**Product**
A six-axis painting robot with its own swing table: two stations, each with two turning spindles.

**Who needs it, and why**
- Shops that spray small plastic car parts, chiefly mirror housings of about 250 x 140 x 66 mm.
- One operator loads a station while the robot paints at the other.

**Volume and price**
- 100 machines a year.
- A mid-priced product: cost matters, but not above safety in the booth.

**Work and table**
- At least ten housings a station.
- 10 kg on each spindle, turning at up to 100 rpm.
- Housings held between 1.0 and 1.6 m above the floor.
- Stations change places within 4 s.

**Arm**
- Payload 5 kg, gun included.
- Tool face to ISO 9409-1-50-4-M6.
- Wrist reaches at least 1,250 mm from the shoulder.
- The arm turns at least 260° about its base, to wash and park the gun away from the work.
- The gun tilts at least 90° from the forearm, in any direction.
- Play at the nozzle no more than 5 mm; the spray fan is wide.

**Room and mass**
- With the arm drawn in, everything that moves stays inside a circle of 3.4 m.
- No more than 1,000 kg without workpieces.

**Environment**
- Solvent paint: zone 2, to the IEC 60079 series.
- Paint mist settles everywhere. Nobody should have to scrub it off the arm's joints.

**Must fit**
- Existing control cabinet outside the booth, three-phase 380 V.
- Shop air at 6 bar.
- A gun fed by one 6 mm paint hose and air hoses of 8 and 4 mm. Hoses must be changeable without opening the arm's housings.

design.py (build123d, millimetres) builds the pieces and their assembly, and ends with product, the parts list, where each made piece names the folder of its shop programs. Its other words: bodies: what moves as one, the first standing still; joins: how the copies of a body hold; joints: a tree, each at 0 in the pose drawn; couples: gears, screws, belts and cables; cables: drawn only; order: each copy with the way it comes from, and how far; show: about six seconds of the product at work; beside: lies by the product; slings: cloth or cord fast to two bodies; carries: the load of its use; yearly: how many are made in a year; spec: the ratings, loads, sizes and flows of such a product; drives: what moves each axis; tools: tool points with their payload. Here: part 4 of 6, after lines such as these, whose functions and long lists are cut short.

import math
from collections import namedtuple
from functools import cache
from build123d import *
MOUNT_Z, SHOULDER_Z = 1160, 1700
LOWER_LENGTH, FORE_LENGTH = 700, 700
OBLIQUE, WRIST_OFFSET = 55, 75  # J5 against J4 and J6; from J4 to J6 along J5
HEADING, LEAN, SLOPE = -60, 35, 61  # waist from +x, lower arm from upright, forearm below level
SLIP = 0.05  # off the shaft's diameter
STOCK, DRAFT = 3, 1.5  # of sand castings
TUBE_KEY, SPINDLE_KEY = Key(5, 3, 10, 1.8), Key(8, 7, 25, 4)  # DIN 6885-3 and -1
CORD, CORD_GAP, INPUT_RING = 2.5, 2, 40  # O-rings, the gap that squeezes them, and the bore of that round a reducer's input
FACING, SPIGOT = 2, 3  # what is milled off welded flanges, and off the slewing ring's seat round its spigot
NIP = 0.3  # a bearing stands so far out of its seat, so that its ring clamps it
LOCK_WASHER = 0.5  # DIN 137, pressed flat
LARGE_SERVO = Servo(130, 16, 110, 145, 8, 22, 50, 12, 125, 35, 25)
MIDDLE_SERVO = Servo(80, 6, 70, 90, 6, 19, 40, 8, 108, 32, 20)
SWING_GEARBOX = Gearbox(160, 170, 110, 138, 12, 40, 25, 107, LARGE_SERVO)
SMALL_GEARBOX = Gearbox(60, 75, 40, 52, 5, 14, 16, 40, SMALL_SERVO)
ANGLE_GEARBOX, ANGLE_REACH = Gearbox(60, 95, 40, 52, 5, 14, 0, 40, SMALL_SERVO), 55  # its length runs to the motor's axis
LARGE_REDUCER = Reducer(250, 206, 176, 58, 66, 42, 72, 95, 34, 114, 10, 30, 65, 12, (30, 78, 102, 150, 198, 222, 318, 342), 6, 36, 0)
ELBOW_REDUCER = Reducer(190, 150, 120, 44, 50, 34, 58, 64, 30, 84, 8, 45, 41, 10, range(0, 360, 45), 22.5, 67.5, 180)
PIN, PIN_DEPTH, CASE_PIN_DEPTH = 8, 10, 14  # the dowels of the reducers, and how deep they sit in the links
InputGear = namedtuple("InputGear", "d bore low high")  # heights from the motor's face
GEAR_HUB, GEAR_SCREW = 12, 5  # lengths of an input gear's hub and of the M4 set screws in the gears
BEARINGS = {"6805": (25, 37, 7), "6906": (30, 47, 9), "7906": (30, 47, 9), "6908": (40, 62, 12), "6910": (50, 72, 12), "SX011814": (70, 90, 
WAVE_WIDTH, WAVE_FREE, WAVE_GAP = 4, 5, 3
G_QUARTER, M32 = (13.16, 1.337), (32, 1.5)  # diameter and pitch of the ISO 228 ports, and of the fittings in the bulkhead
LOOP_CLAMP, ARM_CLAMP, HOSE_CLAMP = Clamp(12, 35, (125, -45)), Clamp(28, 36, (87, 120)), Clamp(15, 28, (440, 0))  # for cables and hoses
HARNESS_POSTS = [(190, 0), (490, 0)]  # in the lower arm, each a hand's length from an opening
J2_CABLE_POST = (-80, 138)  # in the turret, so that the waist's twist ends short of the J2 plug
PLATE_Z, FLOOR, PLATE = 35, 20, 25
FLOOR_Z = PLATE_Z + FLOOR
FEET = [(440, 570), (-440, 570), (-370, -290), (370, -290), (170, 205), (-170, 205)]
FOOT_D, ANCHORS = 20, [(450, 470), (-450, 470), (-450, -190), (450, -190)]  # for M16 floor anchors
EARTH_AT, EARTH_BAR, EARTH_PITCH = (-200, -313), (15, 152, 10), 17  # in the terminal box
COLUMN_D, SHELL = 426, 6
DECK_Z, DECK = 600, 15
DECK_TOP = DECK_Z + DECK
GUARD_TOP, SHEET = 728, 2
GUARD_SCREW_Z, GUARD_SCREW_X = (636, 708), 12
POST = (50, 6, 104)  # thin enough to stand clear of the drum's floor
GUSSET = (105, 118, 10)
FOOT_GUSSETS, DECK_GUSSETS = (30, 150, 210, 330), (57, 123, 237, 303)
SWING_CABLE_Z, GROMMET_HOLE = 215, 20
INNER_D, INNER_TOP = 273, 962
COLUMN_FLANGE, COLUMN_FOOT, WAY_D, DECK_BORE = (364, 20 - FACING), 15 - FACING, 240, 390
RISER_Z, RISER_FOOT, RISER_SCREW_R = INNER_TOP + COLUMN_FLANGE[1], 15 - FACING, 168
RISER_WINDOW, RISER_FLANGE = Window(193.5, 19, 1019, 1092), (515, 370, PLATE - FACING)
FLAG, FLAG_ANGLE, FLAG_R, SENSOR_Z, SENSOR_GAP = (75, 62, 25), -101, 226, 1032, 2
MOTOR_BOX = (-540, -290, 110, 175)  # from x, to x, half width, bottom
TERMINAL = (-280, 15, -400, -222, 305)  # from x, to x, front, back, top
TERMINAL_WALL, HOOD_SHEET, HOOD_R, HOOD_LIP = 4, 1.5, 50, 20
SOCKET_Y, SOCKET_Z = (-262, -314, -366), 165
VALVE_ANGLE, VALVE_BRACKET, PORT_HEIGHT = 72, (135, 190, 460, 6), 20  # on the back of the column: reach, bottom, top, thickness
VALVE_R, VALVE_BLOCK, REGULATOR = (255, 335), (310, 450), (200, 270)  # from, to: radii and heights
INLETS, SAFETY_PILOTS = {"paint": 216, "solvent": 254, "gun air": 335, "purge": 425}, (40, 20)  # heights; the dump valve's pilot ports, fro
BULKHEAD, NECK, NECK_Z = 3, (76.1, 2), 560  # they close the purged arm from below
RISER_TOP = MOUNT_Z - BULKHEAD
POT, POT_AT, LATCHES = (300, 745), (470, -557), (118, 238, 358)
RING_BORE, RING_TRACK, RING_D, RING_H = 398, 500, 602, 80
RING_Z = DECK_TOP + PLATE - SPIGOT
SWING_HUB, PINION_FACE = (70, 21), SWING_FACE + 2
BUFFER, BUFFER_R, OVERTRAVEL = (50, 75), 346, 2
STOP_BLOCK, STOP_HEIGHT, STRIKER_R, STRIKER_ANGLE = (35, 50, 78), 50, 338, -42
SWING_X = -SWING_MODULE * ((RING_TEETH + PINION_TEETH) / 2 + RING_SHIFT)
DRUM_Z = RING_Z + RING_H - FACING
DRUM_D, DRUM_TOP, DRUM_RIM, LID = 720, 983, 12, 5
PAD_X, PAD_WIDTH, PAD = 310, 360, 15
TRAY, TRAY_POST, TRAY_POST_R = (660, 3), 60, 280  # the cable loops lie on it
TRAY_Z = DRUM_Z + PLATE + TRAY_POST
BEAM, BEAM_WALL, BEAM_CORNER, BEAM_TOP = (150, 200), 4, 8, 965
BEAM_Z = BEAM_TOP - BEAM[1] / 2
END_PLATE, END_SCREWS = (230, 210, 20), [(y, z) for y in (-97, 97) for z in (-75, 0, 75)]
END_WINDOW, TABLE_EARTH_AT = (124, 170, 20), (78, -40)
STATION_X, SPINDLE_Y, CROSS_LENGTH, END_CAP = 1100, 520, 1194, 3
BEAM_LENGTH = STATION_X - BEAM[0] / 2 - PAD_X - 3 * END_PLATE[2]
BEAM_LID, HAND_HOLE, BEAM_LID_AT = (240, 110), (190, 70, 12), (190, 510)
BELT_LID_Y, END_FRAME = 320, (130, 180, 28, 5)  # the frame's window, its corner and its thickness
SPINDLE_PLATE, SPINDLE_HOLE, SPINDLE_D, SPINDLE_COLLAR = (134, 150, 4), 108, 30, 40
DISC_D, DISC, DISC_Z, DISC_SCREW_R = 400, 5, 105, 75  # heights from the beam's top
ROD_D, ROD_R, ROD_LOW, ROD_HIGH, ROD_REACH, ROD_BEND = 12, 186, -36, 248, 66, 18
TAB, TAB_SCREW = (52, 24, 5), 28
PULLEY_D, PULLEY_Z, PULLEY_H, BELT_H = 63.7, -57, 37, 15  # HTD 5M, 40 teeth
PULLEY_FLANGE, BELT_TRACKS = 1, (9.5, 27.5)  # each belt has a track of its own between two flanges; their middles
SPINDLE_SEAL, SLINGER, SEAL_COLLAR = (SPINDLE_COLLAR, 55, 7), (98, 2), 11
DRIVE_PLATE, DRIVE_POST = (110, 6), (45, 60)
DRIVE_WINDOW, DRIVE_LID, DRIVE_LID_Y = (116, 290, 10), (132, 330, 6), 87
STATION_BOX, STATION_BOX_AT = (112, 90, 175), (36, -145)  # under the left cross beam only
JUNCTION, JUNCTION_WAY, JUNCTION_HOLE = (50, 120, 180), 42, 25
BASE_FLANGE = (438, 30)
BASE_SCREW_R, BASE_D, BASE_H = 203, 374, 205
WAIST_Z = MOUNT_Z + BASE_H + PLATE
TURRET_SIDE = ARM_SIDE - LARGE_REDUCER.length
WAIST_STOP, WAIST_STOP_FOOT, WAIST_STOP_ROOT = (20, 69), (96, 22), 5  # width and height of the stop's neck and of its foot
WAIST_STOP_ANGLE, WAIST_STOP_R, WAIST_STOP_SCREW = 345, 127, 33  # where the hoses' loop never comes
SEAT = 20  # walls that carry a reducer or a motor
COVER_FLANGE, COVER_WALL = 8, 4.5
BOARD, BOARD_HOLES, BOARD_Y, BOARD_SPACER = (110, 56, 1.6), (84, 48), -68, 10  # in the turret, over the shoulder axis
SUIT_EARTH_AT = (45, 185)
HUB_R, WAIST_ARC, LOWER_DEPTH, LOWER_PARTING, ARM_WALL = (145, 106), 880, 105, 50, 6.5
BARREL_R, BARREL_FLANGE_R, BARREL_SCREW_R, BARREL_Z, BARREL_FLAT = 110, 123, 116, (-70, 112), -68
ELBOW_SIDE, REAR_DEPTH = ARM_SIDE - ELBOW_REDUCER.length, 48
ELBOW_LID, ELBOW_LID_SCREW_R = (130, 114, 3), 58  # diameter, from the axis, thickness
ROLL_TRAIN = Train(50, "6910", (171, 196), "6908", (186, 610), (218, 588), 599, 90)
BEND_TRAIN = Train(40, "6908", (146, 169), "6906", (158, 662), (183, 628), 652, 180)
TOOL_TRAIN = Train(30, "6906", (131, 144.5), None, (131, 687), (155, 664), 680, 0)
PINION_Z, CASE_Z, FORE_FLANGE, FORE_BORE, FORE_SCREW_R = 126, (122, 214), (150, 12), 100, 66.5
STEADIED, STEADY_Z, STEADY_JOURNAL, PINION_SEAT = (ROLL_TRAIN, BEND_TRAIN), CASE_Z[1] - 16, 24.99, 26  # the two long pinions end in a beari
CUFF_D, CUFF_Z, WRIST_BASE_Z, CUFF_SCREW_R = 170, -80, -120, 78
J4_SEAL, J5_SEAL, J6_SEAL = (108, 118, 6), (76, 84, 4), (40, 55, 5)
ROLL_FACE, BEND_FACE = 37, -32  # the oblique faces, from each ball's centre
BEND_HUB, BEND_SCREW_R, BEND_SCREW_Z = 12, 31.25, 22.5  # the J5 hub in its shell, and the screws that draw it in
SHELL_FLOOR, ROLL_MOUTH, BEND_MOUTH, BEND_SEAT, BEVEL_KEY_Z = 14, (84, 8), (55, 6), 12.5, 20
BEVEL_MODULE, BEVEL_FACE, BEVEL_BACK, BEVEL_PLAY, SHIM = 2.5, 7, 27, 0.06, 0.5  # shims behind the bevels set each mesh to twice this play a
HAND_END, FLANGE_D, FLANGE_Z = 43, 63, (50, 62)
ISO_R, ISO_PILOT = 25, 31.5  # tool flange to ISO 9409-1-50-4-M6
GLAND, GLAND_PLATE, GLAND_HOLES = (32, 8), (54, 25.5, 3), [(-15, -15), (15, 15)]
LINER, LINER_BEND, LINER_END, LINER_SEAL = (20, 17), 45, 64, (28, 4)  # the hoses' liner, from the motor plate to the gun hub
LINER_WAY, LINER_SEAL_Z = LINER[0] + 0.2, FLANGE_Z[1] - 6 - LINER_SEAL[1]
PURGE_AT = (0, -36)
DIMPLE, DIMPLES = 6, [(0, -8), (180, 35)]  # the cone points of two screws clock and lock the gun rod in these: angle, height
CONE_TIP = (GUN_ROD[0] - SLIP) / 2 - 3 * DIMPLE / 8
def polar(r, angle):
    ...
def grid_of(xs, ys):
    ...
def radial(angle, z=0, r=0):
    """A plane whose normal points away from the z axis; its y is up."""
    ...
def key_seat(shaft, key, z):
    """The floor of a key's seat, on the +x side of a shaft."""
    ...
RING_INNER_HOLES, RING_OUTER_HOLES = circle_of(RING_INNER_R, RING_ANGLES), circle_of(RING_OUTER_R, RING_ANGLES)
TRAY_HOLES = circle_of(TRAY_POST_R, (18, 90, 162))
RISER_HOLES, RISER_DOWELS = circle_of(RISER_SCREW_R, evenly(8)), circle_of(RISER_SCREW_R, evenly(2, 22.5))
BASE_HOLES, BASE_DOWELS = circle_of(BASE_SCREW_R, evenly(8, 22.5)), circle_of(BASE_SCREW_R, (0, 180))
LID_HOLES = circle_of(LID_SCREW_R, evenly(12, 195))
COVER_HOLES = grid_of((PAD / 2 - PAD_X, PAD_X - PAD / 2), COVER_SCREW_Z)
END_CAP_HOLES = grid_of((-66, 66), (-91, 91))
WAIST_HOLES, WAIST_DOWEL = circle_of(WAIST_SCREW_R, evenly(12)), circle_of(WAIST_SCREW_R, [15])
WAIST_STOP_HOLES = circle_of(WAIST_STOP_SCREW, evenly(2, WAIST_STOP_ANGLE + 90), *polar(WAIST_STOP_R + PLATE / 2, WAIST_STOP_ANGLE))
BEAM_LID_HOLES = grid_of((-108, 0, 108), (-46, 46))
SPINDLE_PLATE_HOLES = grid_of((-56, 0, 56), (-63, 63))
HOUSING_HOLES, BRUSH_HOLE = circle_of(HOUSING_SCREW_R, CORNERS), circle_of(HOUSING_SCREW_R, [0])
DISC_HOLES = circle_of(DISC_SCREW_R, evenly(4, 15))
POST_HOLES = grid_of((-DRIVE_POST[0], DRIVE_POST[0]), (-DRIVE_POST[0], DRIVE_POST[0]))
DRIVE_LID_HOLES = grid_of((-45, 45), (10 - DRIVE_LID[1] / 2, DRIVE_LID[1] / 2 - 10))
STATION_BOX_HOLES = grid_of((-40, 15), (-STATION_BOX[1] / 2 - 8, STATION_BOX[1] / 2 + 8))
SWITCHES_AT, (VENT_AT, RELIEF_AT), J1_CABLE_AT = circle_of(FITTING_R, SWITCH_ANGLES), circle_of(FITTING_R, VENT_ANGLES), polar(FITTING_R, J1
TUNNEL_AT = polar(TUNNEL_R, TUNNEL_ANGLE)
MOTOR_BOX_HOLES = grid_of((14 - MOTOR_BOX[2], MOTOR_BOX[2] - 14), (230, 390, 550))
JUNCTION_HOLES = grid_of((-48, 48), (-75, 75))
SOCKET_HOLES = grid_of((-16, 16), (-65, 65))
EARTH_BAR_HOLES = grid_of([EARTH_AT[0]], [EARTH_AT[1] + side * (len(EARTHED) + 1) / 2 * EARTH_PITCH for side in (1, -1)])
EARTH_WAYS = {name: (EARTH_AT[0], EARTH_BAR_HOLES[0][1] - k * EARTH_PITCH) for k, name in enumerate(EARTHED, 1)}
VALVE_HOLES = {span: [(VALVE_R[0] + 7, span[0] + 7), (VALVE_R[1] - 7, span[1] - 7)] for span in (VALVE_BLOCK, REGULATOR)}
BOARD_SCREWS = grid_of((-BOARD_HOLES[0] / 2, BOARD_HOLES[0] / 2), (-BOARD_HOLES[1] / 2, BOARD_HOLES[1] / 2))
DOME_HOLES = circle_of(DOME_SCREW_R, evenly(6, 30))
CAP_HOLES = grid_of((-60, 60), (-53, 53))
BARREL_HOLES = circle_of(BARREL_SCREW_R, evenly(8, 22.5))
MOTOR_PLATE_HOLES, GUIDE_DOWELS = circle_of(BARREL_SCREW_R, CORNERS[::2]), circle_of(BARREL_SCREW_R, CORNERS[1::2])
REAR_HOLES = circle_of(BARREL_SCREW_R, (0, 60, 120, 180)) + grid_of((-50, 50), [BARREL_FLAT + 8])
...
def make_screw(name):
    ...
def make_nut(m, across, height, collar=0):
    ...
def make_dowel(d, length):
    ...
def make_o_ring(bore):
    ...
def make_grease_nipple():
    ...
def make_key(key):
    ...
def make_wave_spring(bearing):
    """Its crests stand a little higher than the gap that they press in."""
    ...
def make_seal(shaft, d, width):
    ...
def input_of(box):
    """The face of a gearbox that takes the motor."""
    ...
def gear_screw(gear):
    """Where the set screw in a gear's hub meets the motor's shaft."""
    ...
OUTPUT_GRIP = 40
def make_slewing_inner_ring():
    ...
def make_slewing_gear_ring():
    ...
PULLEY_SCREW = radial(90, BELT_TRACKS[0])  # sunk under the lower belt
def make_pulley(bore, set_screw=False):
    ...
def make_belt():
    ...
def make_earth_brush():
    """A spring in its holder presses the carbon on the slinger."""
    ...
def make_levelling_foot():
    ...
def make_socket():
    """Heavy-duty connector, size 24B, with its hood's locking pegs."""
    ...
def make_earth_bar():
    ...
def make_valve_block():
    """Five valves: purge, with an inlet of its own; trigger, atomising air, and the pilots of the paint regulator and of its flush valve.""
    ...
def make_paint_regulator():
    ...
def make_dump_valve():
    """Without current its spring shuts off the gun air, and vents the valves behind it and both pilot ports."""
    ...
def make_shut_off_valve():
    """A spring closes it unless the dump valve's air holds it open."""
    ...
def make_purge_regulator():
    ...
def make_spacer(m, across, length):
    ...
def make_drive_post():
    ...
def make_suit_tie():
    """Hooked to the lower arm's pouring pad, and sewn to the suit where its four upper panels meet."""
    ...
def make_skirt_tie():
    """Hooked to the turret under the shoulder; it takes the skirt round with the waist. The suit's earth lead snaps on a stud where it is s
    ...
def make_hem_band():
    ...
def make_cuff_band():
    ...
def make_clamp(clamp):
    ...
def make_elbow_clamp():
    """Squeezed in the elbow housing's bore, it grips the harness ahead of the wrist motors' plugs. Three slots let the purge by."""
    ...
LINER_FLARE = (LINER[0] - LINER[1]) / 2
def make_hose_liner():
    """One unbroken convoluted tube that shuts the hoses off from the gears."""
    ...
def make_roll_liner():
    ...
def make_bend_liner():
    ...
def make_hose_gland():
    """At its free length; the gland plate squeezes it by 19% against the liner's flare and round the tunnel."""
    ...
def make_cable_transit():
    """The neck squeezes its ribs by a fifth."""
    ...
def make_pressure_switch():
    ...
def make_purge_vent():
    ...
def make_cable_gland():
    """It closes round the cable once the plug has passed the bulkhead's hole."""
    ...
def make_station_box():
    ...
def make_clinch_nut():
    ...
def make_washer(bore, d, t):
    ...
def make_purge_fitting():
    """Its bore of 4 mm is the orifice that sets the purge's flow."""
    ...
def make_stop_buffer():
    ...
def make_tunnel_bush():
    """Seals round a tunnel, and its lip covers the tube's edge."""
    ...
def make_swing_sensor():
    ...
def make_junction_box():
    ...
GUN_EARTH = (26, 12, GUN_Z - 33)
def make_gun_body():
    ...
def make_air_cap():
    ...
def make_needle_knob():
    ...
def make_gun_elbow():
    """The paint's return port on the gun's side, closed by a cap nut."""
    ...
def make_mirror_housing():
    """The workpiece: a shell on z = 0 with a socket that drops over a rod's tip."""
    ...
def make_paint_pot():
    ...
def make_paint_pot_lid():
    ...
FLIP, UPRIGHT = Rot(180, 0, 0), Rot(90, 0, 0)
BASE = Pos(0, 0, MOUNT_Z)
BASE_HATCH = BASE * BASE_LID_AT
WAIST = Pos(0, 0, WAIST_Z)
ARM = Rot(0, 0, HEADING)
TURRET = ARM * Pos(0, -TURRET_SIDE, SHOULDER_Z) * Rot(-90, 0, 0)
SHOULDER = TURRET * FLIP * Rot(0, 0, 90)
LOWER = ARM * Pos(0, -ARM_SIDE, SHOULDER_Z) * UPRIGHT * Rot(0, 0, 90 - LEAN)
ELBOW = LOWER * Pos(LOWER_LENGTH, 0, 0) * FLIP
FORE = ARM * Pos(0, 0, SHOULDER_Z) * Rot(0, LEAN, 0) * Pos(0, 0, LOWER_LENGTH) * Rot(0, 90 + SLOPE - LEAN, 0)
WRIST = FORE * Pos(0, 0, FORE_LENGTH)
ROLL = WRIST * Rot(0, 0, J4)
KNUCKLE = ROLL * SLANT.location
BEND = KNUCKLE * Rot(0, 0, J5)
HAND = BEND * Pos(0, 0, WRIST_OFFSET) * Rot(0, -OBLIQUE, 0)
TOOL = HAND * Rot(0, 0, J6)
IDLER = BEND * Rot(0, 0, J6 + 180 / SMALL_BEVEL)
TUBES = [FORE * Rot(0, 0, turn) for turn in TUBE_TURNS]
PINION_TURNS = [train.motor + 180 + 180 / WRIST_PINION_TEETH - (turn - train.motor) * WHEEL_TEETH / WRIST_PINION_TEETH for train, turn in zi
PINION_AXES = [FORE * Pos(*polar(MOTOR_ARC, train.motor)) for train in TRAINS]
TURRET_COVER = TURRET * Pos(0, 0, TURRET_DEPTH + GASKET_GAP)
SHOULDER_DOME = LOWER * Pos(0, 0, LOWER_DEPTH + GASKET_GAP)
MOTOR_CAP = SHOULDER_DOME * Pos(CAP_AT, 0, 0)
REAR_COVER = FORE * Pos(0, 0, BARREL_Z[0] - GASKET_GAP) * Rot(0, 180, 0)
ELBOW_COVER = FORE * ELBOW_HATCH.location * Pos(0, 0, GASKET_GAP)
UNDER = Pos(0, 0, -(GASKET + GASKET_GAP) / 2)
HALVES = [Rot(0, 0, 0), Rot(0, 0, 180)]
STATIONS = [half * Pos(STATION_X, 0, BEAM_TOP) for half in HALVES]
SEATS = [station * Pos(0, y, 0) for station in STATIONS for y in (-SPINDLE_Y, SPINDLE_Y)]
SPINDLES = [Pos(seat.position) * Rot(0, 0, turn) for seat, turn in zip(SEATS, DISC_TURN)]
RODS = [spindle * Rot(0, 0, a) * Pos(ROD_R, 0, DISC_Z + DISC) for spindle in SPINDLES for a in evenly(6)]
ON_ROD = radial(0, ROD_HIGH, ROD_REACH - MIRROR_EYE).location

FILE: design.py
SHELLS = {"White": range(6), "Grey": (11, 16, 21, 22), "Black": (6, 7, 8, 9, 10, 12, 13, 14, 15, 17, 18, 19, 20, 23)}  # the rods that carry each colour
ROOTS = [half * radial(0, BEAM_Z, PAD_X).location for half in HALVES]
TIPS = [root * Pos(0, 0, BEAM_LENGTH + 2 * END_PLATE[2]) for root in ROOTS]
BEAM_LIDS = [lid for half, station in zip(HALVES, STATIONS)
             for lid in [half * Pos(PAD_X + END_PLATE[2] + x, 0, BEAM_TOP) for x in BEAM_LID_AT] + [station * Pos(0, y) * Rot(0, 0, 90) for y in (-BELT_LID_Y, BELT_LID_Y)]]
BEAM_ENDS = [station * radial(a, -BEAM[1] / 2, CROSS_LENGTH / 2).location for station in STATIONS for a in (270, 90)]
DRIVE_PLATES = [station * Pos(0, 0, -BEAM_WALL - DRIVE_POST[1] - DRIVE_PLATE[1]) for station in STATIONS]
DRIVE_LIDS = [station * Pos(0, DRIVE_LID_Y, -BEAM[1] - SHEET) for station in STATIONS]
UNDER_STATION = STATIONS[1] * Pos(*STATION_BOX_AT, -BEAM[1])
DRIVE_PULLEYS = [station * Pos(0, 0, PULLEY_Z) * HALVES[1] for station in STATIONS]
JUNCTIONS = [half * radial(0, BEAM_Z, STATION_X + BEAM[0] / 2).location for half in HALVES]
SOCKETS = [SOCKET_WALL.location * Pos(-y, 0) for y in SOCKET_Y]
VALVES = VALVE_WALL.location
INLET_FACES = {name: VALVES * Plane.YZ.location * Pos(z, PORT_HEIGHT, VALVE_R[1] + 12) for name, z in INLETS.items()}
SWING_PINION = Pos(SWING_X, 0, DECK_Z + SWING_GEARBOX.collar)
PINION_WASHER = SWING_PINION * Pos(0, 0, SWING_HUB[1] + PINION_FACE)
STOPS = [Rot(0, 0, STRIKER_ANGLE + end) * Pos(BUFFER_R, 0, DECK_TOP) * half * Pos(0, -STOP_BLOCK[1] - BUFFER[1]) for end, half in zip((-OVERTRAVEL, 180 + OVERTRAVEL), HALVES)]
STRIKER = Rot(0, 0, STRIKER_ANGLE) * Pos(STRIKER_R, 0, DRUM_Z) * FLIP
CELL_BOARD = TURRET * Pos(0, BOARD_Y, SEAT + BOARD_SPACER)
TUNNELS = [Pos(*TUNNEL_AT, RISER_TOP), FORE * Pos(0, 0, GLAND_Z + GLAND[1] - LINER_FLARE) * FLIP]
TUNNEL_BUSHES = [TUNNELS[0] * FLIP, WAIST * Pos(*TUNNEL_AT), REAR_COVER * Pos(0, 0, REAR_DEPTH)]
HOSE_CLAMPS = [at * Rot(0, 0, 90) for at in (*[TURRET * plane.location for plane in TURRET_CLAMPS], LOWER * Pos(*HOSE_CLAMP.at) * FLIP)]
HARNESS_CLAMPS = [*[LOWER * Pos(*at, STOCK + ARM_WALL) * Rot(0, 0, 90) for at in HARNESS_POSTS], TURRET * Pos(*ARM_CLAMP.at, SEAT + 2)]
TOOL_BEVELS = [TUBES[2] * Pos(0, 0, FORE_LENGTH), IDLER * FLIP, IDLER * Pos(0, 0, WRIST_OFFSET), TOOL * FLIP]
NIPPLES = [FORE * CASE_NIPPLE.location, ROLL * SHELL_NIPPLE.location, *[seat * GREASE_WAYS[0].location for seat in SEATS]]
BUSHES = [radial(180, SWING_CABLE_Z, COLUMN_D / 2).location, radial(0, SWING_CABLE_Z, MOTOR_BOX[1]).location, *[tip * Pos(JUNCTION_WAY, 5, END_PLATE[2] + BEAM_WALL) for tip in TIPS],
          *[plane.location for plane in PORT_PLANES]]
HERE = Location()


def on(frames, z=0, at=((0, 0),), flip=False):
    """Places on one or several frames: at height z, at each of the points, facing -z if flipped."""
    return [frame * Pos(x, y, z) * (FLIP if flip else HERE) for frame in (frames if isinstance(frames, list) else [frames]) for x, y in at]


EARTH_TOP = FLOOR_Z + EARTH_BAR[2]
# Gearboxes: name, size, ratio, places, turn of the output shaft
GEARBOXES = [
    ("Swing", SWING_GEARBOX, 60, [Pos(SWING_X, 0, DECK_Z) * HALVES[1]], 180),
    ("Spindle", ANGLE_GEARBOX, 25, DRIVE_PLATES, 180),
    *[(f"J{k + 4}", SMALL_GEARBOX, ratio, [PINION_AXES[k] * Pos(0, 0, BARREL_Z[1] - 2) * Rot(0, 0, TRAINS[k].motor + 180)], PINION_TURNS[k] - TRAINS[k].motor - 180) for k, ratio in enumerate((20, 20, 16))],
]
# Reducers: name, size, ratio, place, turn of the output, motor, wall between motor and reducer
REDUCERS = [
    ("J1", LARGE_REDUCER, 120, WAIST, HEADING, LARGE_SERVO, PLATE + 3),
    ("J2", LARGE_REDUCER, 150, SHOULDER, -LEAN, LARGE_SERVO, SEAT),
    ("J3", ELBOW_REDUCER, 120, ELBOW, 180 + SLOPE - LEAN, MIDDLE_SERVO, SEAT),
]
PLUG_TURNS = {"J1": -90, "J2": 90, "J3": 180, "J4": 90}
MOTORS = {name: (box.servo, [at * input_of(box) * Rot(0, 0, PLUG_TURNS.get(name, 0)) for at in places]) for name, box, _, places, _ in GEARBOXES}
MOTORS |= {name: (servo, [place * Pos(-size.offset, 0, -wall) * Rot(0, 0, PLUG_TURNS[name])]) for name, size, _, place, _, servo, wall in REDUCERS}
INPUT_GEARS = {name: InputGear(box.servo.shaft + 12, box.servo.shaft, 6, box.servo.reach + 1) for name, box, *_ in GEARBOXES}
INPUT_GEARS |= {name: InputGear(size.pinion, servo.shaft, servo.reach - 18 - GEAR_HUB, servo.reach) for name, size, _, _, _, servo, _ in REDUCERS}
MOTOR_SHAFTS = {(name, k): at for name, (_, places) in MOTORS.items() for k, at in enumerate(places, 1)}
LINK_FACES = [(TURRET * TURRET_SOLE.location, LARGE_REDUCER), (LOWER, LARGE_REDUCER), (FORE * ELBOW_SEAT.location, ELBOW_REDUCER)]
# O-rings: bore, places
O_RINGS = {
    "Input O-ring": (INPUT_RING, [place * Pos(-size.offset, 0, -CORD_GAP / 2) for _, size, _, place, *_ in REDUCERS]),
    "Large motor O-ring": (LARGE_SERVO.pilot - 2 * CORD, on(MOTORS["J1"][1] + MOTORS["J2"][1], SPIGOT + CORD_GAP / 2)),
    "J3 motor O-ring": (MIDDLE_SERVO.pilot - 2 * CORD, on(MOTORS["J3"][1], SPIGOT + CORD_GAP / 2)),
}
# Dowels: diameter, length, places of the ends they start from
DOWELS = {
    "Column dowel": (10, 30, on(HERE, RING_Z - 18, RISER_DOWELS)),
    "Riser dowel": (10, 30, on(HERE, INNER_TOP, RISER_DOWELS)),
    "Base dowel": (10, 30, on(BASE, -18, BASE_DOWELS)),
    "Waist dowel": (PIN, 20, on(BASE, BASE_H - PIN_DEPTH, WAIST_DOWEL)),
    "Case dowel": (PIN, 70, on([WAIST, SHOULDER], -CASE_PIN_DEPTH, case_pin(LARGE_REDUCER))),
    "J3 case dowel": (PIN, 60, on(ELBOW, -CASE_PIN_DEPTH, case_pin(ELBOW_REDUCER))),
    "Output dowel": (PIN, 20, [at for face, size in LINK_FACES for at in on(face, PIN_DEPTH, output_pin(size), True)]),
    "Zero pin": (PIN, 24, [at for face, size in (*LINK_FACES[:2], (FORE * ELBOW_FLAT.location, ELBOW_REDUCER)) for at in on(face, PIN_DEPTH, zero_pin(size), True)]),
    "Guide dowel": (6, 45, on(FORE, BARREL_Z[1] - PIN_DEPTH, GUIDE_DOWELS)),
    "Forearm dowel": (4, 16, on(FORE, CASE_Z[1] - 8, FORE_DOWEL)),
    "Roll dowel": (4, 16, on(ROLL, ROLL_BACK + NIP + 8, ROLL_DOWEL, True)),
    "Bend dowel": (4, 24, on(BEND, WRIST_OFFSET + BEND_FACE + BEND_HUB - 8, BEND_DOWELS)),
    "Flange dowel": (6, 16, on(TOOL, FLANGE_Z[1] - 10, [(ISO_R, 0)])),
}
# Bearings: size, places
RACES = {
    "Upper spindle bearing": ("32006", on(SEATS, UPPER_BEARING_Z)),
    "Lower spindle bearing": ("32006", on(SEATS, LOWER_BEARING_Z + BEARINGS["32006"][2], flip=True)),
    "Pinion bearing": ("6805", on(PINION_AXES[: len(STEADIED)], STEADY_Z)),
    "Roll tube bearing": ("6910", on(FORE, rear_bearing_z(ROLL_TRAIN))),
    "Bend tube bearing": ("6908", on(FORE, rear_bearing_z(BEND_TRAIN)) + on(FORE, BEND_TRAIN.shoulders[1])),
    "Tool tube bearing": ("6906", on(FORE, rear_bearing_z(TOOL_TRAIN)) + on(FORE, TOOL_TRAIN.shoulders[1])),
    "Idler bearing": ("7906", on(BEND, BEVEL_BACK) + on(BEND, WRIST_OFFSET - BEVEL_BACK, flip=True)),
    "J4 bearing": ("6820", on(WRIST, ROLL_BACK)),
    "J5 bearing": ("SX011814", on(KNUCKLE, ROLL_FACE, flip=True)),
    "J6 bearing": ("CRBH3510", on(HAND, HAND_END, flip=True)),
}
# Screws: standard and size, places
SCREWS = {
    "Hatch screw": ("ISO7380 M5x8", on([plane.location for plane in HATCH_PLANES], SHEET)),
    "Slewing ring screw": ("ISO4762 M16x90", on(HERE, RING_Z + RING_H - 10, RING_INNER_HOLES)),
    "Swing gearbox screw": ("ISO4762 M12x40", on(HERE, DECK_TOP, flange_holes(SWING_GEARBOX, SWING_X))),
    "Swing pinion screw": ("ISO7380 M10x25", on(PINION_WASHER, 5)),
    "Guard screw": ("ISO7380 M6x12", [place for screws in (NOSE_SCREWS, TAIL_SCREWS) for side, xs in screws.items() for place in on(GUARD_PLANES[side].location, 0, grid_of(xs, GUARD_SCREW_Z))]),
    "Motor box screw": ("ISO7380 M4x8", [place for x, out in ((MOTOR_BOX[0] - SHEET, True), (MOTOR_BOX[1] + SHEET, False)) for place in on(Plane.YZ.location, x, MOTOR_BOX_HOLES, out)]),
    "Socket screw": ("ISO4762 M4x8", on(SOCKETS, 4, SOCKET_HOLES)),
    "Valve screw": ("ISO4762 M5x40", on(VALVES, 2 * PORT_HEIGHT - 5, VALVE_HOLES[VALVE_BLOCK] + VALVE_HOLES[REGULATOR])),
    "Board screw": ("ISO4762 M3x6", on(CELL_BOARD, BOARD[2], BOARD_SCREWS)),
    "Hood screw": ("ISO7380 M4x6", on(HERE, FLOOR_Z + HOOD_SHEET, HOOD_FOOT_HOLES) + on(Plane.XZ.location, HOOD_SHEET + TERMINAL_WALL - TERMINAL[3], HOOD_LIP_HOLES)),
    "Column screw": ("ISO4762 M12x30", on(HERE, RING_Z + COLUMN_FOOT, RISER_HOLES)),
    "Riser screw": ("ISO4762 M12x30", on(HERE, RISER_Z + RISER_FOOT, RISER_HOLES)),
    "Earth screw": ("ISO4762 M10x16", [plane.location for plane in STUD_PLANES]),
    "Drum screw": ("ISO4762 M16x50", on(HERE, DRUM_Z + PLATE, RING_OUTER_HOLES)),
    "Tray screw": ("ISO7380 M6x12", on(HALVES, TRAY_Z + TRAY[1], TRAY_HOLES)),
    "Drum cover screw": ("ISO7380 M6x12", on([half * Plane.XZ.location for half in HALVES], PAD_WIDTH / 2 + SHEET, COVER_HOLES)),
    "Drum lid screw": ("ISO10642 M5x16", on(HERE, DRUM_TOP + DRUM_RIM + LID, LID_HOLES)),
    "Beam root screw": ("ISO4762 M12x35", on(ROOTS, END_PLATE[2], END_SCREWS)),
    "Beam tip screw": ("ISO4762 M12x35", on(TIPS, -END_PLATE[2], END_SCREWS, True)),
    "Beam lid screw": ("ISO7380 M4x6", on(BEAM_LIDS, SHEET, BEAM_LID_HOLES)),
    "End cap screw": ("ISO7380 M4x8", on(BEAM_ENDS, END_CAP, END_CAP_HOLES)),
    "Junction box screw": ("ISO4762 M4x16", on(JUNCTIONS, 11, JUNCTION_HOLES)),
    "Spindle gearbox screw": ("ISO4762 M5x16", on(DRIVE_PLATES, DRIVE_PLATE[1], flange_holes(SMALL_GEARBOX))),
    "Drive plate screw": ("ISO4762 M6x16", on(DRIVE_PLATES, 0, POST_HOLES, True)),
    "Drive post screw": ("ISO7380 M6x16", on(STATIONS, 0, POST_HOLES)),
    "Drive lid screw": ("ISO7380 M4x6", on(DRIVE_LIDS, 0, DRIVE_LID_HOLES, True)),
    "Station box screw": ("ISO4762 M4x8", on(UNDER_STATION, -3, STATION_BOX_HOLES, True)),
    "Drive pulley screw": ("ISO4026 M5x16", on([pulley * PULLEY_SCREW.location for pulley in DRIVE_PULLEYS], ANGLE_GEARBOX.shaft / 2 + 16)),
    "Main earth screw": ("ISO4762 M6x20", on(HERE, EARTH_TOP + LOCK_WASHER, EARTH_BAR_HOLES)),
    "Earth way screw": ("ISO4762 M5x10", on(HERE, EARTH_TOP + LOCK_WASHER, EARTH_WAYS.values())),
    "Suit earth screw": ("ISO4762 M5x8", on(TURRET, 0, [SUIT_EARTH_AT], True)),
    "Gun earth screw": ("ISO4762 M4x8", on(TOOL, GUN_EARTH[2], [GUN_EARTH[:2]], True)),
    "Table earth screw": ("ISO4762 M6x10", on(ROOTS, -PAD, [TABLE_EARTH_AT], True)),
    "Housing screw": ("ISO4762 M6x16", on(SEATS, 0, HOUSING_HOLES, True)),
    "Grease plug": ("ISO4026 M6x6", [seat * GREASE_WAYS[1].location for seat in SEATS]),
    "Spindle plate screw": ("ISO7380 M4x8", on(SEATS, SPINDLE_PLATE[2], SPINDLE_PLATE_HOLES)),
    "Pulley screw": ("ISO4762 M10x20", on(SPINDLES, PULLEY_Z - 5, flip=True)),
    "Hub screw": ("ISO4026 M8x20", [spindle * radial(90, SPINDLE_KEY_Z[1], (SPINDLE_D - SLIP) / 2 + 20).location for spindle in SPINDLES]),
    "Disc screw": ("ISO4762 M6x16", on(SPINDLES, DISC_Z + DISC, DISC_HOLES)),
    "Tab screw": ("ISO7380 M5x10", on(RODS, TAB[2], [(-TAB_SCREW, 0)])),
    "Base screw": ("ISO4762 M16x55", on(BASE, BASE_FLANGE[1], BASE_HOLES)),
    "Base lid screw": ("ISO7380 M5x16", on([BASE_HATCH * plane.location for plane in BASE_LID_PLANES], SHEET)),
    "Waist plate screw": ("ISO4762 M8x40", on(WAIST, 0, WAIST_HOLES)),
    "Waist stop screw": ("ISO4762 M12x45", on(WAIST, WAIST_STOP_FOOT[1], WAIST_STOP_HOLES)),
    "J1 case screw": ("ISO4762 M10x60", on(WAIST, -PLATE - 3, case_holes(LARGE_REDUCER), True)),
    "J1 output screw": ("ISO4762 M12x60", on(WAIST * ARM, LARGE_REDUCER.length - OUTPUT_GRIP, output_holes(LARGE_REDUCER), True)),
    "J2 case screw": ("ISO4762 M10x60", on(SHOULDER, LARGE_REDUCER.flange, case_holes(LARGE_REDUCER))),
    "J2 output screw": ("ISO4762 M12x40", on(LOWER, SEAT + 2.5, output_holes(LARGE_REDUCER))),
    "J3 case screw": ("ISO4762 M8x50", on(ELBOW, ELBOW_REDUCER.flange, case_holes(ELBOW_REDUCER))),
    "J3 output screw": ("ISO4762 M10x40", on(FORE * ELBOW_SEAT.location, SEAT + 2, output_holes(ELBOW_REDUCER))),
    "Turret cover screw": ("ISO4762 M5x20", on(TURRET_COVER, COVER_FLANGE, TURRET_HOLES)),
    "Dome screw": ("ISO4762 M5x12", on(SHOULDER_DOME, SHEET, DOME_HOLES)),
    "Motor cap screw": ("ISO4762 M5x16", on(MOTOR_CAP, COVER_FLANGE, CAP_HOLES)),
    "Rear cover screw": ("ISO4762 M5x20", on(REAR_COVER, COVER_FLANGE, REAR_HOLES)),
    "Elbow lid screw": ("ISO7380 M5x12", on(ELBOW_COVER, ELBOW_LID[2], ELBOW_LID_HOLES)),
    "Wrist gearbox screw": ("ISO4762 M5x25", on(PINION_AXES, CASE_Z[0] + 2, flange_holes(SMALL_GEARBOX))),
    "Pinion screw": (f"ISO4026 M4x{GEAR_SCREW}", [PINION_AXES[2] * radial(PINION_TURNS[2] + 90, pinion_span(TOOL_TRAIN)[2], SMALL_GEARBOX.shaft / 2 + GEAR_SCREW).location]),
    "Input gear screw": (f"ISO4026 M4x{GEAR_SCREW}", [at * gear_screw(INPUT_GEARS[name]).offset(GEAR_SCREW).location for (name, _), at in MOTOR_SHAFTS.items()]),
    "Motor plate screw": ("ISO4762 M5x18", on(FORE, CASE_Z[0] + 10, MOTOR_PLATE_HOLES)),
    "Mastering plug": ("ISO4026 M6x6", [FORE * MASTER_PORT.location]),
    "Gear case screw": ("ISO4762 M6x30", on(FORE, CASE_Z[0] + 10, BARREL_HOLES)),

    "Forearm screw": ("ISO4762 M8x25", on(FORE, CASE_Z[1] + FORE_FLANGE[1], FORE_HOLES)),
    "Wrist base screw": ("ISO4762 M8x25", on(WRIST, WRIST_BASE_Z - FORE_FLANGE[1], FORE_HOLES, True)),
    "Roll ring screw": ("ISO4762 M5x16", on(WRIST, CUFF_Z + 8, CUFF_HOLES)),
    "Roll hub screw": ("ISO4762 M4x16", on(ROLL, ROLL_BACK - 8, ROLL_HUB_HOLES, True)),
    "Bend ring screw": ("ISO10642 M3x10", on(KNUCKLE, ROLL_FACE + 5, BEND_RING_HOLES)),
    "Bend shell screw": ("ISO4762 M4x50", on(BEND, WRIST_OFFSET + BEND_SCREW_Z, BEND_HOLES)),
    "Tool ring screw": ("ISO10642 M4x12", on(HAND, HAND_END + 6, TOOL_RING_HOLES)),
    "Gun hub screw": ("ISO4762 M6x50", on(TOOL, FLANGE_Z[1] + 40, ISO_HOLES)),
    "Gland screw": ("ISO4762 M4x10", on(FORE, GLAND_Z - GLAND_PLATE[2], GLAND_HOLES, True)),
    "Gun rod screw": ("ISO4027 M6x25", [TOOL * radial(DIMPLES[0][0], HUB_END + DIMPLES[0][1], CONE_TIP + 25).location]),
    "Gun screw": ("ISO4027 M6x10", [TOOL * radial(DIMPLES[1][0], HUB_END + DIMPLES[1][1], CONE_TIP + 10).location]),
    **{f"{name} motor screw": (f"ISO4762 M{servo.screw}x{ {5: 16, 6: 20, 8: 30}[servo.screw]}", on(places, -servo.flange, flange_holes(servo), True)) for name, (servo, places) in MOTORS.items()},
}


# ---- The trunk of the harness. A route is a list of corners, each with the body that carries it


def route(body, frame, *corners):
    return [(body, (frame * Pos(*corner)).position) for corner in corners]


def around(body, frame, *corners):
    """A route by radius, angle and height."""
    return route(body, frame, *[(*polar(r, angle), z) for r, angle, z in corners])


def beside(trunk, offset):
    """The route that starts at an offset from a trunk and keeps its place in the bundle."""
    ways = [(b - a).normalized() for (_, a), (_, b) in zip(trunk, trunk[1:])]
    lane = [(trunk[0][0], trunk[0][1] + offset)]
    for (body, corner), u, v in zip(trunk[1:], ways, ways[1:] + ways[-1:]):
        lane.append((body, lane[-1][1] + u * ((corner - lane[-1][1]).dot(u + v) / u.dot(u + v))))
    return lane


# The trunk is clamped on both sides of each joint, and laid in at mid range. A slack coil round the axis, in each hub of the lower arm, takes up J2 and J3
HARNESS_Z, COIL_Z = STOCK + ARM_WALL + ARM_CLAMP.height, 60
TO_SHOULDER = (route("frame", HERE, (-75, -200, SOCKET_Z), (-75, -40, SOCKET_Z), (0, 0, 450), (0, 0, WAIST_Z - 200))
               + route("turret", TURRET, (0, 177, TURRET_SIDE), *[(ARM_CLAMP.at[0], y, z) for y, z in ((177, TURRET_SIDE), (90, TURRET_SIDE), (0, 100))]))
SHOULDER_COIL = (route("turret", TURRET, (0, 0, 100)) + around("lower arm", LOWER, (0, 0, COIL_Z), *[(108, a, COIL_Z) for a in range(50, 301, 50)])
                 + route("lower arm", LOWER, (HARNESS_POSTS[0][0] - 55, 0, HARNESS_Z), (HARNESS_POSTS[1][0] + 25, 0, HARNESS_Z)))
ELBOW_COIL = around("lower arm", LOWER * ELBOW_END.location, *[(r, a, COIL_Z) for r, a in ((124, 152), (80, 70), (80, 20), (84, -30), (94, -93))], (0, 0, 40))
TRUNK = TO_SHOULDER + SHOULDER_COIL + ELBOW_COIL + route("forearm", FORE, (0, -41, 0))
Lane = namedtuple("Lane", "d r angle")  # a cable's place in the bundle
LANES = {"J2": Lane(11, 18, 226), "J3": Lane(9, 9.5, 190), "J4": Lane(8, 9.5, 334), "J5": Lane(8, 9.5, 118), "J6": Lane(8, 9.5, 262), "purge": Lane(8, 9.5, 46)}


def lane_of(name):
    u, v = polar(LANES[name].r, LANES[name].angle)
    return beside(TRUNK, Vector(u, 0, v))


def screw_set(name):
    size, places = SCREWS[name]
    return [at * make_screw(size) for at in places]


def dowel_set(name):
    d, length, places = DOWELS[name]
    return [at * make_dowel(d, length) for at in places]


def o_ring_set(name):
    bore, places = O_RINGS[name]
    return [at * make_o_ring(bore) for at in places]


if __name__ == "__main__":
    assembly = Compound(children=[
        Pos(0, 0, PLATE_Z) * make_base_plate(),  # Base plate-1
        *[at * make_levelling_foot() for at in on(HERE, 0, FEET)],  # Levelling foot
        *[at * make_nut(FOOT_D, 30, 18) for at in on(HERE, FLOOR_Z, FEET)],  # Foot nut
        HERE * make_column(),  # Column-1
        HERE * make_hatch(),  # Hatch-1
        *[Rot(0, 0, a) * Pos(COLUMN_D / 2, GUSSET[2] / 2, FLOOR_Z) * UPRIGHT * make_gusset() for a in FOOT_GUSSETS],  # Gusset
        *[Rot(0, 0, a) * Pos(COLUMN_D / 2, -GUSSET[2] / 2, DECK_Z) * UPRIGHT * FLIP * make_gusset() for a in DECK_GUSSETS],  # Gusset
        Pos(0, 0, DECK_Z) * make_deck(),  # Deck-1
        Pos(0, 0, DECK_TOP) * make_seat_ring(),  # Seat ring-1
        Pos(0, 0, RING_Z) * make_column_foot(),  # Column foot-1
        HERE * make_inner_column(),  # Inner column-1
        Pos(0, 0, INNER_TOP) * make_column_flange(),  # Column flange-1
        *[at * make_guard_post() for at in on([plane.location for plane in GUARD_PLANES.values()], -SHEET - POST[1])],  # Guard post
        HERE * make_nose_guard(),  # Nose guard-1
        Pos(0, 0, GUARD_TOP - SHEET) * make_nose_guard_top(),  # Nose guard top-1
        HERE * make_tail_guard(),  # Tail guard-1
        Pos(0, 0, GUARD_TOP - SHEET) * make_tail_guard_top(),  # Tail guard top-1
        HERE * make_motor_box(),  # Motor box-1
        radial(0, 0, MOTOR_BOX[1] - SHEET).location * make_motor_box_back(),  # Motor box back-1
        *[Pos((MOTOR_BOX[0] + MOTOR_BOX[1]) / 2, 0, 0) * half * make_motor_box_lid() for half in HALVES],  # Motor box lid
        *[at * make_clinch_nut() for at in on(Plane.YZ.location, MOTOR_BOX[0] + SHEET, MOTOR_BOX_HOLES) + on(Plane.YZ.location, MOTOR_BOX[1] - SHEET, MOTOR_BOX_HOLES, True)],  # Clinch nut
        HERE * make_terminal_frame(),  # Terminal frame-1
        HERE * make_terminal_hood(),  # Terminal hood-1
        HERE * make_cable_cowl(),  # Cable cowl-1
        *[at * make_socket() for at in SOCKETS],  # Socket
        Pos(0, 0, FLOOR_Z) * make_earth_bar(),  # Earth bar-1
        *[at * make_washer(6.4, 12, LOCK_WASHER) for at in on(HERE, EARTH_TOP, EARTH_BAR_HOLES)],  # Main earth washer
        *[at * make_washer(5.3, 10, LOCK_WASHER) for at in on(HERE, EARTH_TOP, EARTH_WAYS.values())],  # Earth way washer
        VALVES * make_valve_bracket(),  # Valve bracket-1
        VALVES * make_valve_block(),  # Valve block-1
        VALVES * make_paint_regulator(),  # Paint regulator-1
        INLET_FACES["gun air"] * make_dump_valve(),  # Dump valve-1
        *[INLET_FACES[name] * make_shut_off_valve() for name in ("paint", "solvent")],  # Shut-off valve
        INLET_FACES["purge"] * make_purge_regulator(),  # Purge regulator-1
        Pos(0, 0, RING_Z) * make_slewing_inner_ring(),  # Slewing inner ring-1
        Pos(0, 0, RING_Z) * make_slewing_gear_ring(),  # Slewing gear ring-1
        SWING_PINION * make_swing_pinion(),  # Swing pinion-1
        PINION_WASHER * make_pinion_washer(),  # Pinion washer-1
        Pos(0, 0, RISER_Z) * make_riser_foot(),  # Riser foot-1
        HERE * make_riser(),  # Riser-1
        Pos(0, 0, RISER_TOP - RISER_FLANGE[2]) * make_riser_flange(),  # Riser flange-1
        *[at * make_nut(10, 16, 5) for at in on([plane.location for plane in STUD_PLANES], -SHELL - 0.2, flip=True)],  # Earth nut
        Pos(0, 0, RISER_TOP) * make_bulkhead(),  # Bulkhead-1
        HERE * make_neck(),  # Neck-1
        Pos(0, 0, NECK_Z) * make_cable_transit(),  # Cable transit-1
        Pos(*VENT_AT, RISER_TOP) * make_purge_vent(),  # Purge vent-1
        Pos(*RELIEF_AT, RISER_TOP) * make_purge_vent(),  # Relief valve-1
        Pos(*J1_CABLE_AT, RISER_TOP) * make_cable_gland(),  # Cable gland-1
        *[at * make_nut(M32[0], 41, 7) for at in on(BASE, 0, [VENT_AT, RELIEF_AT, J1_CABLE_AT])],  # Bulkhead nut
        *[at * make_pressure_switch() for at in on(HERE, RISER_TOP, SWITCHES_AT)],  # Pressure switch
        *[at * make_nut(16, 24, 8) for at in on(BASE, 0, SWITCHES_AT)],  # Vent nut
        *[plane.location * make_swing_sensor() for plane in SENSOR_PLANES],  # Swing sensor
        Pos(0, 0, DRUM_Z) * make_drum_floor(),  # Drum floor-1
        *[at * make_drum_pad() for at in on(ROOTS, -PAD)],  # Drum pad
        Pos(0, 0, DRUM_TOP) * make_drum_rim(),  # Drum rim-1
        *[at * make_spacer(6, 10, TRAY_POST) for at in on(HALVES, DRUM_Z + PLATE, TRAY_HOLES)],  # Tray post
        *[at * make_cable_tray() for at in on(HALVES, TRAY_Z)],  # Cable tray
        *[at * make_drum_lid() for at in on(HALVES, DRUM_TOP + DRUM_RIM)],  # Drum lid
        radial(FLAG_ANGLE, DRUM_TOP + DRUM_RIM + LID, FLAG_R).location * make_sensor_flag(),  # Sensor flag-1
        *[at * make_drum_cover() for at in HALVES],  # Drum cover
        *[half * Pos(PAD_X + END_PLATE[2], 0, BEAM_Z) * make_main_beam() for half in HALVES],  # Main beam
        *[root * Pos(0, 0, z) * make_beam_flange() for root in ROOTS for z in (0, BEAM_LENGTH + END_PLATE[2])],  # Beam flange
        *[at * make_beam_lid() for at in BEAM_LIDS],  # Beam lid
        *[at * make_cross_beam_pad() for at in TIPS],  # Cross beam pad
        *[at * make_cross_beam() for at in on(STATIONS, -BEAM[1] / 2)],  # Cross beam
        *[at * make_end_frame() for at in on(BEAM_ENDS, -END_FRAME[3])],  # End frame
        *[at * make_end_cap() for at in BEAM_ENDS],  # End cap
        *[at * make_junction_box() for at in JUNCTIONS],  # Junction box
        *[at * make_drive_plate() for at in DRIVE_PLATES],  # Drive plate
        *[at * make_drive_post() for at in on(DRIVE_PLATES, DRIVE_PLATE[1], POST_HOLES)],  # Drive post
        *[at * make_pulley(ANGLE_GEARBOX.shaft, True) for at in DRIVE_PULLEYS],  # Drive pulley
        *[station * Pos(0, 0, PULLEY_Z + z - BELT_H / 2) * half * make_belt() for station in STATIONS for z, half in zip(BELT_TRACKS, HALVES[::-1])],  # Belt
        *[at * make_drive_lid() for at in DRIVE_LIDS],  # Drive lid
        UNDER_STATION * make_station_box(),  # Station box-1
        *[at * make_spindle_plate() for at in SEATS],  # Spindle plate
        *[at * make_spindle_housing() for at in SEATS],  # Spindle housing
        *[at * make_seal(*SPINDLE_SEAL) for at in on(SEATS, HOUSING_TOP - SPINDLE_SEAL[2]) + on(SEATS, HOUSING_LOW + SPINDLE_SEAL[2], flip=True)],  # Spindle seal
        *[at * make_earth_brush() for at in on(SEATS, 0, BRUSH_HOLE)],  # Earth brush
        *[at * make_spindle() for at in SPINDLES],  # Spindle
        *[spindle * key_seat(SPINDLE_D, SPINDLE_KEY, z).location * make_key(SPINDLE_KEY) for spindle in SPINDLES for z in SPINDLE_KEY_Z],  # Spindle key
        *[at * make_pulley(SPINDLE_D) for at in on(SPINDLES, PULLEY_Z)],  # Spindle pulley
        *[at * make_bearing_spacer() for at in SPINDLES],  # Bearing spacer
        *[at * make_seal_collar() for at in SPINDLES],  # Seal collar
        *[at * make_slinger() for at in on(SPINDLES, PULLEY_Z + PULLEY_H)],  # Slinger
        *[at * make_pulley_washer() for at in on(SPINDLES, PULLEY_Z - 5)],  # Pulley washer
        *[at * make_disc_hub() for at in SPINDLES],  # Disc hub
        *[at * make_disc() for at in on(SPINDLES, DISC_Z)],  # Disc
        *[at * make_rod() for at in RODS],  # Rod
        *[at * make_rod_tab() for at in RODS],  # Rod tab
        *[at * make_nut(ROD_D, 18, 10.8, 3.6) for at in on(RODS, -DISC, flip=True)],  # Rod nut
        *[RODS[k] * ON_ROD * make_mirror_housing() for k in SHELLS["White"]],  # White mirror housing
        *[RODS[k] * ON_ROD * make_mirror_housing() for k in SHELLS["Grey"]],  # Grey mirror housing
        *[RODS[k] * ON_ROD * make_mirror_housing() for k in SHELLS["Black"]],  # Black mirror housing
        Pos(*POT_AT) * make_paint_pot(),  # Paint pot-1
        Pos(*POT_AT) * make_paint_pot_lid(),  # Paint pot lid-1
        BASE * make_base(),  # Base-1
        BASE_HATCH * make_base_gasket(),  # Base gasket-1
        BASE_HATCH * make_base_lid(),  # Base lid-1
        Pos(0, 0, MOUNT_Z + BASE_H) * make_waist_plate(),  # Waist plate-1
        radial(WAIST_STOP_ANGLE, WAIST_Z, WAIST_STOP_R).location * make_waist_stop(),  # Waist stop-1
        TURRET * make_turret(),  # Turret-1
        *[at * make_spacer(3, 5.5, BOARD_SPACER) for at in on(TURRET, SEAT, BOARD_POSTS)],  # Board spacer
        CELL_BOARD * make_interface_board(),  # Interface board-1
        TURRET_COVER * UNDER * make_turret_gasket(),  # Turret gasket-1
        TURRET_COVER * make_turret_cover(),  # Turret cover-1
        LOWER * make_lower_arm(),  # Lower arm-1
        *[at * make_washer(13, 24, 2.5) for at in on(LOWER, SEAT, output_holes(LARGE_REDUCER))],  # J2 washer
        SHOULDER_DOME * UNDER * make_dome_gasket(),  # Dome gasket-1
        SHOULDER_DOME * make_shoulder_dome(),  # Shoulder dome-1
        MOTOR_CAP * UNDER * make_cap_gasket(),  # Cap gasket-1
        MOTOR_CAP * make_motor_cap(),  # Motor cap-1
        FORE * make_elbow_housing(),  # Elbow housing-1
        *[at * make_washer(10.5, 20, 2) for at in on(FORE * ELBOW_SEAT.location, SEAT, output_holes(ELBOW_REDUCER))],  # J3 washer
        ELBOW_COVER * UNDER * make_elbow_lid_gasket(),  # Elbow lid gasket-1
        ELBOW_COVER * make_elbow_lid(),  # Elbow lid-1
        REAR_COVER * UNDER * make_rear_gasket(),  # Rear gasket-1
        REAR_COVER * make_rear_cover(),  # Rear cover-1
        FORE * make_motor_plate(),  # Motor plate-1
        FORE * make_gear_case(),  # Gear case-1
        FORE * make_forearm_tube(),  # Forearm tube-1
        TUBES[0] * make_roll_tube(),  # Roll tube-1
        TUBES[1] * make_bend_tube(),  # Bend tube-1
        TUBES[2] * make_tool_tube(),  # Tool tube-1
        TUBES[0] * make_roll_wheel(),  # Roll wheel-1
        TUBES[1] * make_bend_wheel(),  # Bend wheel-1
        TUBES[2] * make_tool_wheel(),  # Tool wheel-1
        FORE * Pos(0, 0, rear_bearing_z(ROLL_TRAIN) - WAVE_GAP) * make_wave_spring(ROLL_TRAIN.bearing),  # Roll tube spring-1
        TUBES[0] * Pos(0, 0, BEND_TRAIN.shoulders[0]) * make_wave_spring(BEND_TRAIN.bearing),  # Bend tube spring-1
        TUBES[1] * Pos(0, 0, TOOL_TRAIN.shoulders[0]) * Rot(0, 0, 180) * make_wave_spring(TOOL_TRAIN.bearing),  # Tool tube spring-1
        PINION_AXES[0] * Rot(0, 0, PINION_TURNS[0]) * make_roll_pinion(),  # Roll pinion-1
        PINION_AXES[1] * Rot(0, 0, PINION_TURNS[1]) * make_bend_pinion(),  # Bend pinion-1
        PINION_AXES[2] * Rot(0, 0, PINION_TURNS[2]) * make_tool_pinion(),  # Tool pinion-1
        *[tube * key_seat(train.d, TUBE_KEY, z).location * make_key(TUBE_KEY) for tube, train in zip(TUBES, TRAINS) for z in tube_keys(train)],  # Tube key
        *[frame * key_seat(TOOL_TRAIN.d, TUBE_KEY, z).location * make_key(TUBE_KEY) for frame, z in ((IDLER, BEVEL_KEY_Z), (IDLER, WRIST_OFFSET - BEVEL_KEY_Z), (TOOL, BEVEL_KEY_Z))],  # Tube key
        WRIST * make_wrist_base(),  # Wrist base-1
        WRIST * make_roll_ring(),  # Roll ring-1
        WRIST * Pos(0, 0, CUFF_Z + 1) * make_seal(*J4_SEAL),  # J4 seal-1
        ROLL * make_roll_shell(),  # Roll shell-1
        ROLL * make_roll_sleeve(),  # Roll sleeve-1
        ROLL * make_roll_hub(),  # Roll hub-1
        TUBES[1] * Pos(0, 0, FORE_LENGTH) * make_bend_drive_bevel(),  # Bend drive bevel-1
        BEND * FLIP * make_bend_bevel(),  # Bend bevel-1
        *[at * make_tool_bevel() for at in TOOL_BEVELS],  # Tool bevel
        *[at * make_washer(TOOL_TRAIN.d + 2 * SLIP, 34, SHIM) for at in on(TOOL_BEVELS, -BEVEL_BACK)],  # Tool shim
        FORE * Pos(0, 0, BEND_TRAIN.shoulders[1] + BEARINGS["6908"][2]) * make_washer(BEND_TRAIN.d + 2 * SLIP, 46, SHIM),  # Bend shim-1
        *[at * make_grease_nipple() for at in NIPPLES],  # Grease nipple
        IDLER * make_idler_tube(),  # Idler tube-1
        KNUCKLE * make_bend_ring(),  # Bend ring-1
        KNUCKLE * Pos(0, 0, ROLL_FACE + 0.5) * make_seal(*J5_SEAL),  # J5 seal-1
        BEND * make_seal_sleeve(),  # Seal sleeve-1
        HAND * make_bend_shell(),  # Bend shell-1
        HAND * make_tool_ring(),  # Tool ring-1
        HAND * Pos(0, 0, HAND_END + 0.5) * make_seal(*J6_SEAL),  # J6 seal-1
        TOOL * make_tool_flange(),  # Tool flange-1
        TOOL * make_tool_spacer(),  # Tool spacer-1
        TOOL * Pos(0, 0, LINER_SEAL_Z) * make_seal(LINER[0], *LINER_SEAL),  # Liner seal-1
        TOOL * make_gun_hub(),  # Gun hub-1
        TOOL * Pos(0, 0, HUB_END) * make_gun_rod(),  # Gun rod-1
        TOOL * make_gun_body(),  # Gun body-1
        TOOL * make_air_cap(),  # Air cap-1
        TOOL * make_needle_knob(),  # Needle knob-1
        TOOL * make_gun_elbow(),  # Gun elbow-1

        ARM * UPRIGHT * make_near_skirt(),  # Near skirt-1
        ARM * UPRIGHT * make_far_skirt(),  # Far skirt-1
        ARM * UPRIGHT * make_near_hood(),  # Near hood-1
        ARM * UPRIGHT * make_far_hood(),  # Far hood-1
        FORE * UPRIGHT * make_near_sleeve(),  # Near sleeve-1
        FORE * UPRIGHT * make_far_sleeve(),  # Far sleeve-1
        LOWER * make_suit_tie(),  # Suit tie-1
        TURRET * make_skirt_tie(),  # Skirt tie-1
        ARM * make_hem_band(),  # Hem band-1
        FORE * make_cuff_band(),  # Cuff band-1
        FORE * make_hose_liner(),  # Hose liner-1
        ROLL * make_roll_liner(),  # Roll liner-1
        HAND * Rot(0, 180, 0) * make_bend_liner(),  # Bend liner-1
        *[at * make_hose_tunnel() for at in TUNNELS],  # Hose tunnel
        *[at * make_tunnel_bush() for at in TUNNEL_BUSHES],  # Tunnel bush
        *[at * make_clamp(HOSE_CLAMP) for at in HOSE_CLAMPS],  # Hose clamp
        FORE * Pos(0, 0, GLAND_Z - LINER_FLARE / 2) * make_hose_gland(),  # Hose gland-1
        FORE * Pos(0, 0, GLAND_Z - GLAND_PLATE[2]) * make_gland_plate(),  # Gland plate-1
        FORE * Pos(*PURGE_AT, GLAND_Z) * FLIP * make_purge_fitting(),  # Purge fitting-1
        *[at * make_stop_block() for at in (*STOPS, STRIKER)],  # Stop block
        *[at * STOP_FACE.location * make_stop_buffer() for at in STOPS],  # Stop buffer
        *[at * Rot(0, 0, 90) * make_clamp(LOOP_CLAMP) for at in on(ROOTS, -PAD, [LOOP_CLAMP.at], True) + [plane.location for plane in START_PLANES]],  # Cable clamp
        TURRET * Pos(*J2_CABLE_POST, SEAT + 2) * make_clamp(LOOP_CLAMP),  # Cable clamp-5
        *[at * make_clamp(ARM_CLAMP) for at in HARNESS_CLAMPS],  # Harness clamp
        FORE * ELBOW_SEAT.offset(SEAT + 1).location * make_elbow_clamp(),  # Elbow clamp-1
        *[face * make_cable_sleeve(LARGE_REDUCER) for face, _ in LINK_FACES[:2]],  # Cable sleeve
